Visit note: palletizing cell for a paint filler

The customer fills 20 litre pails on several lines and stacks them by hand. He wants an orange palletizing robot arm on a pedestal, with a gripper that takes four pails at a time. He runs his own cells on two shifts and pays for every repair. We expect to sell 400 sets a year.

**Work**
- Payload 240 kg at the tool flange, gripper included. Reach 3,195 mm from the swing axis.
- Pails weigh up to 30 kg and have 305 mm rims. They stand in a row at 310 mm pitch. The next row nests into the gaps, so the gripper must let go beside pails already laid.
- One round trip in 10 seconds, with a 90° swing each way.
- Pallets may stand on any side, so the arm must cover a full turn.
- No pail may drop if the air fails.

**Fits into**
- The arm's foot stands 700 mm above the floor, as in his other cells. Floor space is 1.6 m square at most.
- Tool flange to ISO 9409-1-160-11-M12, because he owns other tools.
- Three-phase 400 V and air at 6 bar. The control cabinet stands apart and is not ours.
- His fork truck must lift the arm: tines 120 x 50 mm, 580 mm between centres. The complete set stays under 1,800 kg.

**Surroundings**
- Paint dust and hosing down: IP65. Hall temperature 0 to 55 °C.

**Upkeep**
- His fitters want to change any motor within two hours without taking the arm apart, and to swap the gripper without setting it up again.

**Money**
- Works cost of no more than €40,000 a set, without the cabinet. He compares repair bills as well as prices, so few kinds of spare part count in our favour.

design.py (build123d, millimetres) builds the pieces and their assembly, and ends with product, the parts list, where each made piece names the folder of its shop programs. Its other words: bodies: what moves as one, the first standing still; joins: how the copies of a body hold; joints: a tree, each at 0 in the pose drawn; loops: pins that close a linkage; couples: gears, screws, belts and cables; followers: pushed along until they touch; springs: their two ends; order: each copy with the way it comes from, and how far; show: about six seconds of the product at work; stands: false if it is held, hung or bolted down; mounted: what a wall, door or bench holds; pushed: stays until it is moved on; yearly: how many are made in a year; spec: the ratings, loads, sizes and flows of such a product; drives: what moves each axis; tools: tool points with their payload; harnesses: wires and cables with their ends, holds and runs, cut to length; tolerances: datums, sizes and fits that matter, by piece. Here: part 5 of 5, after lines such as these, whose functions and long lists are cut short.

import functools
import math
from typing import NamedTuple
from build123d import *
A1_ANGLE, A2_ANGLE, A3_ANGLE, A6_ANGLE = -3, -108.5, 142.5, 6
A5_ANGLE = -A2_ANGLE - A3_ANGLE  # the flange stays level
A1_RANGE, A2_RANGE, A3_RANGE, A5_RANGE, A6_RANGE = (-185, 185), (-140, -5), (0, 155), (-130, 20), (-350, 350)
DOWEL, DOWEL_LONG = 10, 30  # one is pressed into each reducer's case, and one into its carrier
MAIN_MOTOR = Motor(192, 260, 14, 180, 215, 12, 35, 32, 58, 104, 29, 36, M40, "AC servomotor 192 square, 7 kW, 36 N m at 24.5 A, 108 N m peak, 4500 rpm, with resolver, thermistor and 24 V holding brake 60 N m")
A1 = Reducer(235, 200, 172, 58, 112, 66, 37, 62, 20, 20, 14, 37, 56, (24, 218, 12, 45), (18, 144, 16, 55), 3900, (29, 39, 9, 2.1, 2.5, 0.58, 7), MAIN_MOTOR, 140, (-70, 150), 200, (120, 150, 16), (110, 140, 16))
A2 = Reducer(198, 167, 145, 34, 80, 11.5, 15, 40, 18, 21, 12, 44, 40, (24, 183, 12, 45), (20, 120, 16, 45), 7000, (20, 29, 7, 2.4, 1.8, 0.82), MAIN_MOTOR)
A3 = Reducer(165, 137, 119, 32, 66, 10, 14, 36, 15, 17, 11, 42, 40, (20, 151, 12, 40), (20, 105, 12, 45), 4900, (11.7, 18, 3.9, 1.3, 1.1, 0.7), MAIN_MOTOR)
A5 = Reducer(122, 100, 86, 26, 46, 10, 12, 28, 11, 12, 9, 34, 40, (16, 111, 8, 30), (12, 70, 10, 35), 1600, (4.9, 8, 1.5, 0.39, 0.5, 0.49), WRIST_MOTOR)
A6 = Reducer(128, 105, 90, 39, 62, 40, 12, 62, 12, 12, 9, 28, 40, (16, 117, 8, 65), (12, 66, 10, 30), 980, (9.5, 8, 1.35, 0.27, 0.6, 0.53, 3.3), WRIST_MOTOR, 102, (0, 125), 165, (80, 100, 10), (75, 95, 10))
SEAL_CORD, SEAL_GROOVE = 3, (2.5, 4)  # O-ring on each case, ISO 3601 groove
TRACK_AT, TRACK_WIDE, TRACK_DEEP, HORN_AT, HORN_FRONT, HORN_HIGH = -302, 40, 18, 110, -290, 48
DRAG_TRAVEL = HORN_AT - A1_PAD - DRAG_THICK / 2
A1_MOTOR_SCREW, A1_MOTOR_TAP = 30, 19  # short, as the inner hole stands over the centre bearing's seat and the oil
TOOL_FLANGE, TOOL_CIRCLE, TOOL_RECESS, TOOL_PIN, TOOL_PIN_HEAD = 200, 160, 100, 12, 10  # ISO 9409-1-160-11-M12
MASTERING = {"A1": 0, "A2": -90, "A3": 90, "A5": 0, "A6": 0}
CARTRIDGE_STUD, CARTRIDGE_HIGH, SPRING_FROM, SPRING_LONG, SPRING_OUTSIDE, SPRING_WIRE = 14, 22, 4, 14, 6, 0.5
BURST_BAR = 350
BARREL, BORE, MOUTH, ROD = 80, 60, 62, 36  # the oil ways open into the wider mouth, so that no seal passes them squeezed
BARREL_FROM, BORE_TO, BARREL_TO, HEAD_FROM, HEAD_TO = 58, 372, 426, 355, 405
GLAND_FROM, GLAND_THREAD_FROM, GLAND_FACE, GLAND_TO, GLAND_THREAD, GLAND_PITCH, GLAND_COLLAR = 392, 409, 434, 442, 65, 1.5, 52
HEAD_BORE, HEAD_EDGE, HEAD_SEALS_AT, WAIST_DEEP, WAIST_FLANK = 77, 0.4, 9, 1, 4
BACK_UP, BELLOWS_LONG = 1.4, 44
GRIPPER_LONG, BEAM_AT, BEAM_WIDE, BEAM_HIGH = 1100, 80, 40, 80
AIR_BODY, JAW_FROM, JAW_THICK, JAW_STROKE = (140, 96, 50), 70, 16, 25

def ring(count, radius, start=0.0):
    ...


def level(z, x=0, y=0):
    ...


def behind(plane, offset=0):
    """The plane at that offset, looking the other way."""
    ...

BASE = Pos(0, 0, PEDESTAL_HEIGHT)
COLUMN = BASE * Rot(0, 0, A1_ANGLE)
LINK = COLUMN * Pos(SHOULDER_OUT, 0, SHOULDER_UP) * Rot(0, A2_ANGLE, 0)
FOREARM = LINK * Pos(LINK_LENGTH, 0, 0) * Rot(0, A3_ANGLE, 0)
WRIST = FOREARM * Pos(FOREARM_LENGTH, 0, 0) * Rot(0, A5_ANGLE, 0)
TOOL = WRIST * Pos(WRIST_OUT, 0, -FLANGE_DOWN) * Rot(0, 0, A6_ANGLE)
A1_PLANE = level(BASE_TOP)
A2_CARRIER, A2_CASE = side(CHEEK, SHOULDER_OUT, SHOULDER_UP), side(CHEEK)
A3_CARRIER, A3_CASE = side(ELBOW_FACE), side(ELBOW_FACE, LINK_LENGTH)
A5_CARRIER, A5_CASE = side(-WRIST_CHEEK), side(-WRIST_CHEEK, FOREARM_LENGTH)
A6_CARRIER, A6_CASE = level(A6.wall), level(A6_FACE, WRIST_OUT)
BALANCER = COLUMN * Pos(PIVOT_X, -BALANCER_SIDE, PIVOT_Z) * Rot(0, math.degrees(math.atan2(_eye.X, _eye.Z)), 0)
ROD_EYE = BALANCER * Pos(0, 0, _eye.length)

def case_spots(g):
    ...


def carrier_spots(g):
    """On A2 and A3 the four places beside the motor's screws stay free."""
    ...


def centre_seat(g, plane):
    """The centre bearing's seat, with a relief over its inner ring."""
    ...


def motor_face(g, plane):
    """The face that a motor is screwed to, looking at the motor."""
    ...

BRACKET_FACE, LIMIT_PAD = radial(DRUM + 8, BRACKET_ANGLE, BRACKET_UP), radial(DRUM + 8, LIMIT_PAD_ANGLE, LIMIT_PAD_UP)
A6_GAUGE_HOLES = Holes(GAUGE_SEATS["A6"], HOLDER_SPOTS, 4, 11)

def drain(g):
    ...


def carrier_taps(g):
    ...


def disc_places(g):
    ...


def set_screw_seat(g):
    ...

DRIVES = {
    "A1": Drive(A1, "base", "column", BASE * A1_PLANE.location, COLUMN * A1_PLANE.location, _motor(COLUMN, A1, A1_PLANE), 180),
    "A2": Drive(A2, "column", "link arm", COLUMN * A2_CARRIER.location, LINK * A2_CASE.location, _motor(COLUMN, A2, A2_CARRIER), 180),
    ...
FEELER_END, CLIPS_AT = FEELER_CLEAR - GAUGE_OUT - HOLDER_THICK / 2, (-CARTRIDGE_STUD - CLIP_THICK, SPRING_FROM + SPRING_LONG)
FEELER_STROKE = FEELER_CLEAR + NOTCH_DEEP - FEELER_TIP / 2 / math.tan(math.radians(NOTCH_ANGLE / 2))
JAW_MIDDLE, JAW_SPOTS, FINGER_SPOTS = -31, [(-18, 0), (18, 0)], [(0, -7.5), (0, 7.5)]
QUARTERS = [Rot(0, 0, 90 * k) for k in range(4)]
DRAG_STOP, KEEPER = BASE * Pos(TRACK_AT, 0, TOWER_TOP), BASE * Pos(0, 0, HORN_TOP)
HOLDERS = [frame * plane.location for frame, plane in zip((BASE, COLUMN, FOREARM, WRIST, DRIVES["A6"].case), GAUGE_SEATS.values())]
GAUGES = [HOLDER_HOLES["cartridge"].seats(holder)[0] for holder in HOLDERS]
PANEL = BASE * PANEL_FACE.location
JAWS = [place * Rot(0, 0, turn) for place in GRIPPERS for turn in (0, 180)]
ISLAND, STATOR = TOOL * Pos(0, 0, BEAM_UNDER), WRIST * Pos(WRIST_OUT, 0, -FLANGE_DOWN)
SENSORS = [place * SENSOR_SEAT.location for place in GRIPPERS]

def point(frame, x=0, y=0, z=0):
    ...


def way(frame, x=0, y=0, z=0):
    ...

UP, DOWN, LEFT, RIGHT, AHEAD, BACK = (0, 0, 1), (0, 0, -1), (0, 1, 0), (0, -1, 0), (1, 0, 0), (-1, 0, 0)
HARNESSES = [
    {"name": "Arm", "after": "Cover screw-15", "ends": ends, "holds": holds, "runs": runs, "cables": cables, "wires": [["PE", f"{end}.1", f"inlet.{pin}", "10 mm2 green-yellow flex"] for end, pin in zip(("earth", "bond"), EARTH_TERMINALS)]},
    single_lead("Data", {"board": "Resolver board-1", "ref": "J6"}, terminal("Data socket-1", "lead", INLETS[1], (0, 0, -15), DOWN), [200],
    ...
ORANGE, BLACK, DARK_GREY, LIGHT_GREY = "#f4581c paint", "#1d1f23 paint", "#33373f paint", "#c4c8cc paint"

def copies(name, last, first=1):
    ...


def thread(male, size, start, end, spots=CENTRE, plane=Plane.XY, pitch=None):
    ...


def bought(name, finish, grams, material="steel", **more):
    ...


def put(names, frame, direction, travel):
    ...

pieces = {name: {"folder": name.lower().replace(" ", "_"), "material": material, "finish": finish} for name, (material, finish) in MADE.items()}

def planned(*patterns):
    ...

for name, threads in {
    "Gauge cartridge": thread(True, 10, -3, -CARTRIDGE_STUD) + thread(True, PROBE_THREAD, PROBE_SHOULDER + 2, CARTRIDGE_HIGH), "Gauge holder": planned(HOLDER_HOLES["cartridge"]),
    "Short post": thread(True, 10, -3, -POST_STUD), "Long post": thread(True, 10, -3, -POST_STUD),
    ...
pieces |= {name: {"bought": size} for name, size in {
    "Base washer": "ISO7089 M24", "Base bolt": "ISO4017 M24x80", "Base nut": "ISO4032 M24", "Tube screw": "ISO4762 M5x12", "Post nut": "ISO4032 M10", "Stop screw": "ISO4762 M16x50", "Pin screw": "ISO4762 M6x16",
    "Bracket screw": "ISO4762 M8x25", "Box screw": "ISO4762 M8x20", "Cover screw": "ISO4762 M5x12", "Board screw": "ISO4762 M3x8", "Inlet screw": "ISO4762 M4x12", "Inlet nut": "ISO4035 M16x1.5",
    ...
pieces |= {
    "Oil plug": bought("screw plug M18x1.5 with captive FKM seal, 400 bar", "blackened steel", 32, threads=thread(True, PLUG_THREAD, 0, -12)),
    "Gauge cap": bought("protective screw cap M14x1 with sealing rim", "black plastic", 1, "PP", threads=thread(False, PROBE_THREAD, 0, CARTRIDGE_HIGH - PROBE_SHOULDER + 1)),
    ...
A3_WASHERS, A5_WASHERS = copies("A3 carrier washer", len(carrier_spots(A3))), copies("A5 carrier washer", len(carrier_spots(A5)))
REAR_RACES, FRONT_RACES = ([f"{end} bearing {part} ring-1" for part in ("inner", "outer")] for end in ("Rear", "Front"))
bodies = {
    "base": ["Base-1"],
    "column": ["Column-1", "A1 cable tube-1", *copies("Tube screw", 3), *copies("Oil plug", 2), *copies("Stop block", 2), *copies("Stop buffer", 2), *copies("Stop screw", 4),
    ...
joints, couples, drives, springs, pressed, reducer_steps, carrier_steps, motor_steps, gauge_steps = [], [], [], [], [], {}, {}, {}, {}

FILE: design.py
for k, ((axis, d), angle, limits, speed) in enumerate(zip(DRIVES.items(), (A1_ANGLE, A2_ANGLE, A3_ANGLE, A5_ANGLE, A6_ANGLE), (A1_RANGE, A2_RANGE, A3_RANGE, A5_RANGE, A6_RANGE), (105, 101, 107, 173, 242))):
    g, m = d.gear, d.gear.motor
    size, n = ("Main motor", k + 1) if m is MAIN_MOTOR else ("Wrist motor", k - 2)
    screw, screw_length, screw_set = ("A1 motor screw", A1_MOTOR_SCREW, 1) if g is A1 else (f"{size} screw", m.screw_length, k if m is MAIN_MOTOR else n)
    unit = f"{'hollow ' * bool(g.wheel)}cycloidal reducer, two-stage, {g.ratio} to 1, {g.rated} N m, with angular contact main bearings"
    finishes = {"reducer case": BLACK if g is A1 else ORANGE, "reducer carrier": "blackened steel", "cycloid disc": "steel", "crank": "bright steel", "main bearing": "bright steel", "input gear": "steel", "centre gear": "steel"}
    pieces |= {f"{axis} {part}": bought(unit, finish, 1000 * kg) for (part, finish), kg in zip(finishes.items(), g.kg)}
    pieces |= {f"{axis} {part} seal": bought(unit, "black rubber", radius / 2, "rubber FKM") for part, radius in (("output", g.carrier), ("inner", g.bore))}
    pieces[f"{axis} reducer carrier"]["threads"] = planned(carrier_taps(g))
    pieces[f"{axis} input gear"]["threads"] = thread(False, 6, 0, -8, plane=set_screw_seat(g))
    pieces |= {f"{axis} O-ring": {"bought": f"ORING {2 * (g.body - SEAL_GROOVE[0]):g}x{SEAL_CORD}"}, screw: {"bought": f"ISO4762 M{m.screw}x{screw_length}"},
               f"{axis} case screw": {"bought": "ISO4762 M{}x{}".format(*g.case_screws[2:])}, f"{axis} carrier screw": {"bought": "ISO4762 M{}x{}".format(*g.carrier_screws[2:])}}
    pieces |= {f"{size} {part}": bought(m.sold, finish, 1000 * m.kg * share) for part, finish, share in (("housing", BLACK, 0.22), ("stator", "copper", 0.33), ("rotor", "bright steel", 0.25), ("bearing", "bright steel", 0.01),
                                                                                                 ("brake", "blackened steel", 0.1), ("cap", BLACK, 0.06), ("resolver", "bright steel", 0.01), ("power socket", "nickel", 0.006), ("signal socket", "nickel", 0.004))}
    case_body, carrier_body = (d.moves, d.on) if axis in ("A1", "A2") else (d.on, d.moves)
    motor_body = case_body if g.wheel else carrier_body
    on_case = [f"{axis} reducer case-1", *copies(f"{axis} main bearing", 2), f"{axis} output seal-1"]
    on_carrier, discs, cranks = [f"{axis} reducer carrier-1", f"{axis} inner seal-1"], copies(f"{axis} cycloid disc", 2), copies(f"{axis} crank", 3)
    on_motor = [*[f"{size} {part}-{n}" for part in ("housing", "stator", "brake", "cap", "resolver", "power socket", "signal socket")], *copies(f"{size} bearing", 2 * n, 2 * n - 1)]
    case_screws, carrier_screws, motor_screws = copies(f"{axis} case screw", len(case_spots(g))), copies(f"{axis} carrier screw", len(carrier_spots(g))), copies(screw, 4 * screw_set, 4 * screw_set - 3)
    rotor, pinion, dowels = f"{size} rotor-{n}", f"{axis} input gear-1", copies("Reducer dowel", 2 * k + 2, 2 * k + 1)
    pressed += [(dowels[0], on_case[0]), (dowels[1], on_carrier[0])]
    # The dowels are pressed in on the bench, where an anvil backs the case's flange and the carrier
    fittings = [put(dowels[1], d.carrier, DOWN, DOWEL_LONG), put(dowels[0], d.case, UP, DOWEL_LONG), put(f"{axis} O-ring-1", d.case, UP, 120)]
    if g.wheel:
        races, drain_plug = [f"{axis} centre bearing {part} ring-1" for part in ("inner", "outer")], f"Drain plug-{1 + (g is A6)}"
        pieces[f"{axis} foot bearing"] = bought(unit, "bright steel", 500 if g is A1 else 140)  # 61822 and 61815
        pieces[f"{axis} reducer case"]["threads"] = thread(False, 10, 0, -11, plane=drain(g), pitch=1) + planned(A6_GAUGE_HOLES) * (g is A6)
        on_carrier.append(f"{axis} foot bearing-1")
        bodies[case_body] += [races[1], drain_plug]
        pressed.append((races[0], f"{axis} centre gear-1"))
        fittings += [{"group": f"{axis} centre gear", "steps": [{"put": [f"{axis} centre gear-1"]}, put(races, d.case, UP, 40)]}, put(f"@{axis} centre gear", d.case, UP, 80),
                     put(drain_plug, d.case * drain(g).location, UP, 20)]
    bodies[case_body] += [*on_case, f"{axis} O-ring-1", dowels[0], *case_screws]
    bodies[carrier_body] += [*on_carrier, dowels[1], *carrier_screws]
    bodies[motor_body] += on_motor + motor_screws
    joints.append({"name": axis, "type": "hinge", "on": d.on, "moves": d.moves, "at": point(d.case, z=g.levels[1] + g.disc), "axis": way(d.case, z=1 if g.wheel else -1), "range": [limit - angle for limit in limits]})
    # The input gear turns three cranks, on which both discs orbit; each orbit moves the case on by one pin
    orbits = g.pins * (1 if g.wheel else -1) * (1 if case_body == d.moves else -1)
    train = [(f"crank {j}", [cranks[j - 1]], carrier_body, point(d.carrier, *spot, g.levels[2]), f"{axis} disc 1", -1, discs[0]) for j, spot in enumerate(ring(3, g.cranks), 1)]
    train += [(f"disc {j}", [discs[j - 1]], f"{axis} crank 1", point(d.carrier * place, g.cranks, 0, g.disc / 2), axis, -orbits, (on_case if case_body == d.moves else on_carrier)[0]) for j, place in enumerate(disc_places(g), 1)]
    meshes = (f"{axis} crank 1", -g.spur_stage, cranks[0])
    if g.wheel:
        train.append(("centre gear", [f"{axis} centre gear-1", races[0]], carrier_body, point(d.case, z=g.levels[3]), *meshes))
        meshes = (f"{axis} centre gear", -g.ratio / (g.spur_stage * g.pins), f"{axis} centre gear-1")
    train.append(("rotor", [pinion, rotor, f"Set screw-{k + 1}"], motor_body, point(d.motor, z=-14), *meshes))
    for name, members, on, centre, driver, ratio, mate in train:
        bodies[f"{axis} {name}"] = members
        joints.append({"name": f"{axis} {name}", "type": "hinge", "on": on, "moves": f"{axis} {name}", "at": centre, "axis": way(d.case, z=1)})
        couples.insert(0 if driver == axis else len(couples), {"follows": f"{axis} {name}", "drive": driver, "ratio": ratio, "between": [members[0], mate], "unit": True})
    drives.append({"joint": axis, "by": [f"{size} stator-{n}", rotor], "rated": g.lasting, "peak": 2.5 * g.rated, "speed": speed, "brake": True})
    reducer_steps[axis] = [{"group": f"{axis} reducer", "steps": [{"put": on_case + on_carrier + discs + cranks}, *fittings]},
                           put(f"@{axis} reducer", d.case, DOWN, 200), put(case_screws, d.case, DOWN, 90)]
    carrier_steps[axis] = put(carrier_screws, d.carrier, DOWN, 260)
    motor_steps[axis] = [{"group": f"{axis} motor", "steps": [{"put": on_motor + [rotor]}, put(pinion, d.motor, UP, 80), put(f"Set screw-{k + 1}", d.motor, BACK, 20)]},
                         put(f"@{axis} motor", d.motor, DOWN, 450), put(motor_screws, d.motor, DOWN, 300)]
    # The gauge's spring holds its feeler clear of the rim, until the mastering probe is screwed on in place of the cap
    holder, cartridge, cap, feeler, spring = (f"{name}-{k + 1}" for name in ("Gauge holder", "Gauge cartridge", "Gauge cap", "Feeler pin", "Feeler spring"))
    clips, holder_screws, holder_dowels = (copies(name, 2 * k + 2, 2 * k + 1) for name in ("Feeler clip", "Holder screw", "Holder dowel"))
    pressed += [(dowel, holder) for dowel in holder_dowels]
    gauge, gauge_body = GAUGES[k], case_body if g is A6 else carrier_body
    bodies[gauge_body] += [holder, cartridge, cap, spring, *holder_screws, *holder_dowels]
    bodies[f"{axis} feeler"] = [feeler, *clips]
    joints.append({"name": f"{axis} feeler", "type": "slide", "on": gauge_body, "moves": f"{axis} feeler", "at": point(gauge), "axis": way(gauge, z=-1), "range": [0, round(FEELER_STROKE, 1)], "after": {axis: MASTERING[axis] - angle}})
    springs.append({"copy": spring, "from": [gauge_body, point(gauge, z=SPRING_FROM)], "to": [f"{axis} feeler", point(gauge, z=CLIPS_AT[1])]})
    gauge_steps[axis] = [{"group": f"{axis} gauge", "steps": [{"put": [feeler]}, put(clips[1], gauge, BACK, 15), put(spring, gauge, DOWN, 50), put(cartridge, gauge, DOWN, 50), put(clips[0], gauge, BACK, 15), put(holder, gauge, DOWN, 30)]},
                         put(f"@{axis} gauge", gauge, UP, 20), put(holder_screws, HOLDERS[k], UP, 50), put(holder_dowels, HOLDERS[k], UP, 50), put(cap, gauge, UP, 15)]

joints += [
    {"name": "balancer", "type": "hinge", "on": "column", "moves": "balancer", "at": point(BALANCER), "axis": way(BALANCER, y=1), "range": [-19, 11]},
    {"name": "balancer rod", "type": "slide", "on": "balancer", "moves": "balancer rod", "at": point(BALANCER, z=GLAND_FROM), "axis": way(BALANCER, z=1), "range": [-4, 299]},
    {"name": "drag stop", "type": "slide", "on": "base", "moves": "drag stop", "at": point(DRAG_STOP, z=-TRACK_DEEP / 2), "axis": LEFT, "range": [-DRAG_TRAVEL, DRAG_TRAVEL]},
]
springs.append({"copy": "Bellows-1", "from": ["balancer", point(BALANCER, z=GLAND_FACE)], "to": ["balancer rod", point(BALANCER, z=GLAND_FACE + BELLOWS_LONG)]})  # it only unfolds with the stroke, and carries no load
pressed += [(REAR_RACES[1], "Rear eye-1"), (FRONT_RACES[1], "Rod eye-1"), *[(dog, "Link arm-1") for dog in copies("Stop dog", 2)], *[(pin, "Pedestal top-1") for pin in ("Locating pin-1", "Sword pin-1")],
            *[(insert, "Box frame-1") for insert in copies("Standoff", 6) + copies("Cover nut", 14)], *[(nut, "Box back-1") for nut in copies("Cover nut", 22, 15)],
            *[(nut, "Connector panel-1") for nut in copies("Panel nut", 4)], ("Centring ring-1", "Adapter plate-1"), ("Tool dowel-1", "Adapter plate-1")]
sensor_steps = [step for k, sensor in enumerate(SENSORS, 1) for step in (
    {"group": f"sensor {k}", "steps": [{"put": [f"Sensor bracket-{k}"]}, put(f"Pail sensor-{k}", sensor, UP, 20), put(copies("Sensor screw", 2 * k, 2 * k - 1), sensor, DOWN, 20)]}, put(f"@sensor {k}", TOOL, BACK, 60))]
jaw_steps = []
for k, jaw in enumerate(JAWS, 1):
    bodies[f"jaw {k}"] = [f"Air gripper jaw-{k}", f"Jaw bar-{k}", *copies("Bar screw", 2 * k, 2 * k - 1), *copies("Finger", 2 * k, 2 * k - 1), *copies("Finger screw", 4 * k, 4 * k - 3)]
    joints.append({"name": f"jaw {k}", "type": "slide", "on": "tool", "moves": f"jaw {k}", "at": point(jaw, JAW_FROM, 0, JAW_MIDDLE), "axis": way(jaw, x=1), "range": [0, JAW_STROKE]})
    if k % 2:
        drives.append({"joint": f"jaw {k}", "by": [f"Air gripper body-{(k + 1) // 2}", f"Air gripper jaw-{k}"], "rated": 870, "peak": 870, "speed": 150})
    else:
        couples.append({"follows": f"jaw {k}", "drive": f"jaw {k - 1}", "ratio": 1, "between": [f"Air gripper jaw-{k}", f"Air gripper jaw-{k - 1}"], "unit": True})
    jaw_steps += [{"group": f"claw {k}", "steps": [{"put": [f"Jaw bar-{k}"]}, put(f"Finger-{2 * k - 1}", jaw, RIGHT, 20), put(copies("Finger screw", 4 * k - 2, 4 * k - 3), jaw, RIGHT, 30),
                                                   put(f"Finger-{2 * k}", jaw, LEFT, 20), put(copies("Finger screw", 4 * k, 4 * k - 1), jaw, LEFT, 30)]},
                  put(f"@claw {k}", jaw, AHEAD, 80), put(copies("Bar screw", 2 * k, 2 * k - 1), jaw, AHEAD, 60)]

welds = [("Box frame-1", "Box back-1"), ("Balancer barrel-1", "Rear eye-1")]
pedestal_steps = [{"put": copies("Foot plate", 4)}, put(copies("Pedestal leg", 4), BASE, UP, 50)]
for k, quarter in enumerate(QUARTERS):
    legs = (k + 1, (k + 1) % 4 + 1)
    welds += [(f"Pedestal leg-{k + 1}", f"Foot plate-{k + 1}"), (f"Pedestal leg-{k + 1}", "Pedestal top-1"), (f"Pedestal rail-{k + 5}", "Pedestal top-1")]
    for j, leg in enumerate(legs, 2 * k + 1):
        welds += [(f"Pedestal leg-{leg}", other) for other in (f"Pedestal rail-{k + 1}", f"Pedestal rail-{k + 5}", f"Gusset-{j}", f"Gusset-{j + 8}", f"Gusset-{j + 16}")]
        welds += [(f"Gusset-{j}", f"Pedestal rail-{k + 1}"), (f"Gusset-{j + 8}", f"Pedestal rail-{k + 5}"), (f"Gusset-{j + 16}", f"Foot plate-{leg}")]
    pedestal_steps += [put([f"Pedestal rail-{k + 1}", f"Pedestal rail-{k + 5}"], quarter, LEFT, 150), put([f"Gusset-{2 * k + j + row}" for j in (1, 2) for row in (0, 8, 16)], quarter, LEFT, 150)]
welds += [(rail, other) for rail in copies("Cross rail", 2) for other in ("Pedestal rail-6", "Pedestal rail-8", "Pedestal top-1")]

order = [
    *pedestal_steps, put(copies("Cross rail", 2), BASE, UP, 100), put("Pedestal top-1", BASE, UP, 50), put(["Locating pin-1", "Sword pin-1", "Glide plate-1"], BASE, UP, 40),
    {"group": "turntable", "steps": [
        {"put": ["Column-1"]}, *reducer_steps["A1"], {"group": "base", "steps": [{"put": ["Base-1"]}, *gauge_steps["A1"]]}, put("@base", BASE, DOWN, 150), carrier_steps["A1"],
        put("A1 cable tube-1", COLUMN, UP, 600), put(copies("Tube screw", 3), COLUMN, UP, 450), put(copies("Oil plug", 2), COLUMN, UP, 40)]},
    put("@turntable", BASE, UP, 80), put(copies("Base washer", 8), BASE, UP, 30), put(copies("Base bolt", 8), BASE, UP, 100), put(copies("Base nut", 8), BASE, DOWN, 50),
    put(["Drag stop-1", *copies("A1 buffer", 2)], BASE, UP, 70), put("Stop keeper-1", BASE, UP, 20), put(copies("Keeper screw", 2), BASE, UP, 30),
    *[step for k in (1, 2) for step in (put(f"Stop block-{k}", COLUMN, RIGHT, 60), put([f"Stop buffer-{k}", *copies("Stop screw", 2 * k, 2 * k - 1)], COLUMN, RIGHT, 60))], *gauge_steps["A2"],
    put("Large clamp-1", COLUMN, LEFT, 40),
    {"group": "link arm", "steps": [
        {"put": ["Link arm-1"]}, *reducer_steps["A2"], *reducer_steps["A3"], put(copies("Stop dog", 2), LINK, LEFT, 60), put([*copies("Oil plug", 6, 3), "Large clamp-3", "Medium clamp-1"], LINK, RIGHT, 150)]},
    put("@link arm", COLUMN, RIGHT, 300), carrier_steps["A2"], *motor_steps["A2"], *motor_steps["A1"],
    {"group": "forearm", "steps": [
        {"put": ["Forearm-1"]}, *reducer_steps["A5"], *gauge_steps["A3"], put(copies("Stop block", 4, 3), FOREARM, RIGHT, 60),
        put([*copies("Stop buffer", 4, 3), *copies("Stop screw", 8, 5), *copies("Oil plug", 9, 7), *copies("Small clamp", 2)], FOREARM, RIGHT, 60)]},
    put("@forearm", LINK, LEFT, 300), put(A3_WASHERS, FOREARM, LEFT, 260), carrier_steps["A3"], *motor_steps["A3"], put("Long post-1", FOREARM, RIGHT, 40), put("Medium clamp-2", FOREARM, RIGHT, 40),
    {"group": "wrist", "steps": [
        {"put": ["Swing frame-1"]}, *gauge_steps["A5"], *reducer_steps["A6"], *gauge_steps["A6"], put("Tool flange-1", WRIST, DOWN, 50), carrier_steps["A6"],
        put("A6 cable tube-1", WRIST, UP, 200), put([*copies("Tube screw", 6, 4), *copies("Oil plug", 11, 10)], WRIST, UP, 40)]},
    put("@wrist", WRIST, LEFT, 300), put(A5_WASHERS, WRIST, LEFT, 40), carrier_steps["A5"], *motor_steps["A5"], *motor_steps["A6"],
    put("Wrist bracket-1", WRIST, RIGHT, 40), put([*copies("Bracket screw", 4, 3), "Small clamp-3"], WRIST, RIGHT, 40),
    {"group": "counterbalance", "steps": [
        {"put": ["Balancer barrel-1"]}, put("Rear eye-1", BALANCER, DOWN, 30), put(REAR_RACES, BALANCER, LEFT, 80), put("Circlip-1", BALANCER, LEFT, 60),
        put("Rear spacer-1", BALANCER, LEFT, 50), put("Rear spacer-2", BALANCER, RIGHT, 50), put("Thrust washer-1", BALANCER, LEFT, 20), put("Breather-1", BALANCER, AHEAD, 20),
        {"group": "manifold", "steps": [{"put": ["Manifold-1"]}, put("Manifold back-up ring-1", BALANCER, DOWN, 30), put("Manifold O-ring-1", BALANCER, DOWN, 30),
                                        put("Manifold back-up ring-2", BALANCER, UP, 30), put("Manifold O-ring-2", BALANCER, UP, 30)]},
        put("@manifold", BALANCER, UP, 90), put("Manifold nut-1", BALANCER, UP, 40),
        {"group": "rod", "steps": [
            {"put": ["Rod eye-1"]}, put(FRONT_RACES, BALANCER, RIGHT, 50), put("Snap ring-1", BALANCER, LEFT, 20), put("Snap ring-2", BALANCER, RIGHT, 20), put("Piston rod-1", BALANCER, DOWN, 40), put("Bellows-1", BALANCER, DOWN, 430),
            {"group": "gland", "steps": [{"put": ["Rod gland-1"]}, put(["Rod seal-1", "Back-up ring-1"], BALANCER, DOWN, 40), put("Balancer O-ring-1", BALANCER, DOWN, 30), put("Rod wiper-1", BALANCER, UP, 30)]},
            put("@gland", BALANCER, DOWN, 400), put("Rod O-ring-1", BALANCER, DOWN, 40), put("Piston-1", BALANCER, DOWN, 40), put("Piston seal-1", BALANCER, DOWN, 20), {"put": ["Guide band-1"], "in_place": "wound"}]},
        put("@rod", BALANCER, UP, 400),
        put(copies("Accumulator", 2), BALANCER, DOWN, 30), put(["Pressure gauge-1", "Filling valve-1"], BALANCER, RIGHT, 40), put("Bursting disc-1", BALANCER, AHEAD, 30), put("Oil plug-12", BALANCER, BACK, 30)]},
    put("Front spacer-1", LINK, RIGHT, 150), {"put": ["@counterbalance"], "path": [way(BALANCER, z=-130), way(BALANCER, y=-250)]}, put("Rear pin-1", COLUMN, LEFT, 250), put(copies("Pin screw", 2), COLUMN, LEFT, 30),
    put("Front pin-1", LINK, RIGHT, 200), put(copies("Pin screw", 6, 5), LINK, RIGHT, 40), put("Retaining plate-1", COLUMN, RIGHT, 30), put(copies("Pin screw", 4, 3), COLUMN, RIGHT, 30),
    put("Column bracket-1", COLUMN * BRACKET_FACE.location, UP, 40), put(copies("Bracket screw", 2), COLUMN * BRACKET_FACE.location, UP, 40), put("Short post-1", COLUMN, UP, 25), put("Post nut-1", COLUMN, DOWN, 20), put("Large clamp-2", COLUMN, UP, 20),
    put("Tower gasket-1", BASE, BACK, 100),
    {"group": "connector box", "steps": [
        {"put": ["Box frame-1"]}, put(copies("Cover nut", 7), BASE, LEFT, 60), put(copies("Cover nut", 14, 8), BASE, RIGHT, 60),
        {"group": "box back", "steps": [{"put": ["Box back-1"]}, put(copies("Cover nut", 22, 15), PANEL, DOWN, 12)]}, put("@box back", BASE, BACK, 260),
        put([*copies("Standoff", 6), "Cable entry-1"], BASE, AHEAD, 30), put("Entry nut-1", BASE, BACK, 300)]},
    put("@connector box", BASE, BACK, 300), put([*copies("Box screw", 4), "Earth stud-2", "Resolver board-1"], BASE, BACK, 300), put([*copies("Board screw", 6), "Earth lug-2"], BASE, BACK, 300), put("Earth nut-4", BASE, BACK, 300),
    {"group": "panel", "steps": [
        {"put": ["Connector panel-1"]}, put(copies("Panel nut", 4), PANEL, DOWN, 20), put(["Motor inlet-1", "Motor plug-1"], PANEL, UP, 30), put(copies("Inlet screw", 4), PANEL, UP, 20), put(["Data socket-1", "Data plug-1"], PANEL, UP, 30),
        put(["Tool socket-1", "Air coupling-1", "Earth stud-1"], PANEL, UP, 40), put([*copies("Inlet nut", 3), "Earth nut-1"], PANEL, DOWN, 40), put("Earth lug-1", PANEL, DOWN, 30), put("Earth nut-3", PANEL, DOWN, 30), put("Earth nut-2", PANEL, UP, 40)]},
    put("Panel gasket-1", PANEL, UP, 30), put("@panel", PANEL, UP, 50), put(copies("Cover screw", 22, 15), PANEL, UP, 30),
    {"group": "gripper", "steps": [
        {"put": copies("Gripper beam", 2)}, put(copies("Slot nut", 18), TOOL, LEFT, GRIPPER_LONG), put(copies("Station plate", 5), TOOL, DOWN, 30), put(copies("Station screw", 10), TOOL, DOWN, 40),
        put("End plate-1", TOOL, RIGHT, 30), put(copies("End screw", 4), TOOL, RIGHT, 40), put("End plate-2", TOOL, LEFT, 30), put(copies("End screw", 8, 5), TOOL, LEFT, 40),
        *[put([f"Air gripper body-{k}", *copies("Air gripper jaw", 2 * k, 2 * k - 1)], TOOL, DOWN, 40) for k in range(1, 5)], put(copies("Body screw", 16), TOOL, UP, 110),
        put("Valve island-1", TOOL, UP, 110), put(copies("Body screw", 20, 17), TOOL, DOWN, 60), *jaw_steps, *sensor_steps, put(copies("Sensor screw", 16, 9), TOOL, UP, 100),
        {"group": "adapter", "steps": [{"put": ["Adapter plate-1"]}, put(["Centring ring-1", "Tool dowel-1"], TOOL, UP, 40),
                                       {"put": ["Rotary joint rotor-1", "Rotary joint stator-1"], "path": [way(STATOR, x=-4), way(STATOR, z=-100)]}, put(copies("Rotary joint screw", 4), TOOL, DOWN, 30)]},
        put("@adapter", TOOL, UP, 60), put(copies("Beam screw", 8), TOOL, UP, 40)]},
    put("@gripper", TOOL, DOWN, 100), put(copies("Tool screw", 6), TOOL, DOWN, 200),  # the whole gripper comes off at the flange, and its ring and dowel set it back as it was
    put("Cover gasket-1", BASE, RIGHT, 30), put("Box cover-1", BASE, RIGHT, 30), put(copies("Cover screw", 7), BASE, RIGHT, 30),
    put("Cover gasket-2", BASE, LEFT, 30), put("Box cover-2", BASE, LEFT, 30), put(copies("Cover screw", 14, 8), BASE, LEFT, 30),
]


def pose(swing, shoulder, elbow, turn, seconds):
    return {"move": {"A1": swing - A1_ANGLE, "A2": shoulder - A2_ANGLE, "A3": elbow - A3_ANGLE, "A5": -shoulder - elbow - A5_ANGLE, "A6": turn - A6_ANGLE}, "seconds": seconds}


def grip(opening):
    return {"move": {f"jaw {k}": opening for k in (1, 3, 5, 7)}, "seconds": 0.3}


def registers(*bores, position=0.1):
    """Bores, each a face and a radius, that are held to H7 and in position; the first and its face are the datums."""
    face, radius = bores[0]
    return {"general": "ISO 2768-mK", "datums": [point(face.location, radius + 4), point(face.location, radius, 0, -3)],
            "features": [{"at": point(face.location, radius, 0, -3), "size": "H7", "position": position} for face, radius in bores]}


def motor_register(g, plane):
    return motor_face(g, plane), g.motor.pilot / 2


def case_register(g, plane):
    return behind(plane, g.flange_to), g.body


product = {
    "name": "Five-axis palletizing robot arm with pail gripper",
    "yearly": 400,
    "pieces": pieces,
    "bodies": bodies,
    # The welds are MAG fillets; the buffers are bonded to their blocks and horns
    "joins": [*[[a, b, "weld"] for a, b in welds], *[[a, b, "press"] for a, b in pressed], *[[f"Stop buffer-{k}", f"Stop block-{k}", "glue"] for k in range(1, 5)],
              *[[buffer, "Base-1", "glue"] for buffer in copies("A1 buffer", 2)], ["Bellows-1", "Rod gland-1", "clamp"], ["Glide plate-1", "Pedestal top-1", "rests"],
              ["Circlip-1", "Rear eye-1", "snap"], *[[snap_ring, FRONT_RACES[1], "snap"] for snap_ring in copies("Snap ring", 2)]],
    # The controller also keeps A2 + A3 between -20 and 130 degrees, so that A5 can hold the flange level
    "joints": joints,
    "loops": [{"between": ["balancer rod", "link arm"], "at": point(ROD_EYE), "axis": way(BALANCER, y=1)}],
    "couples": couples,
    "springs": springs,
    "followers": [{"joint": "drag stop", "between": ["Drag stop-1", "Column-1"], "pushed": True}],
    "drives": drives,
    "tools": [{"on": "Tool flange-1", "at": point(TOOL), "payload_kg": 240}],
    "harnesses": HARNESSES,
    "tolerances": {
        "Base": registers((A1_PLANE, A1.carrier)), "Link arm": registers(case_register(A2, A2_CASE), case_register(A3, A3_CASE), position=0.2),
        "Column": registers(case_register(A1, A1_PLANE), centre_seat(A1, A1_PLANE)[0][:2], motor_register(A1, A1_PLANE), (A2_CARRIER, A2.carrier), motor_register(A2, A2_CARRIER)),
        "Forearm": registers((A3_CARRIER, A3.carrier), motor_register(A3, A3_CARRIER), case_register(A5, A5_CASE), position=0.2),
        "Swing frame": registers((A5_CARRIER, A5.carrier), motor_register(A5, A5_CARRIER), case_register(A6, A6_CASE), centre_seat(A6, A6_CASE)[0][:2], motor_register(A6, A6_CASE)),
        "Tool flange": registers((A6_CARRIER, A6.carrier), (behind(Plane.XY), TOOL_RECESS / 2)), "Manifold": registers((level(HEAD_TO), HEAD_BORE / 2)),
        "together": [["Gauge holder", casting] for casting in ("Base", "Column", "Forearm", "Swing frame")]},
    "order": order,
    "show": [grip(JAW_STROKE), pose(0, -62, 132, 0, 1.1), grip(0), pose(0, -82, 122, 0, 0.8), pose(-90, -62, 98, 90, 1.3), pose(-90, -43, 105, 90, 0.8), grip(JAW_STROKE), pose(-90, -72, 105, 90, 0.9),
             pose(A1_ANGLE, A2_ANGLE, A3_ANGLE, A6_ANGLE, 1.3), grip(0)],
    "stands": False,
    "mounted": copies("Foot plate", 4),  # their sixteen M20 anchors belong to the floor
    "spec": {"grams": 1548000, "volts": 400, "ip": 65, "celsius": [0, 55], "mates": [["Tool flange-1", "PCD 160"]],
             "loads": [{"in": "Balancer barrel-1", "bar": BURST_BAR}, {"on": "Rear pin-1", "newtons": round(BURST_BAR / 10 * math.pi / 4 * (BORE ** 2 - ROD ** 2), -3), "way": way(BALANCER, z=1), "at": point(BALANCER)}]},
}
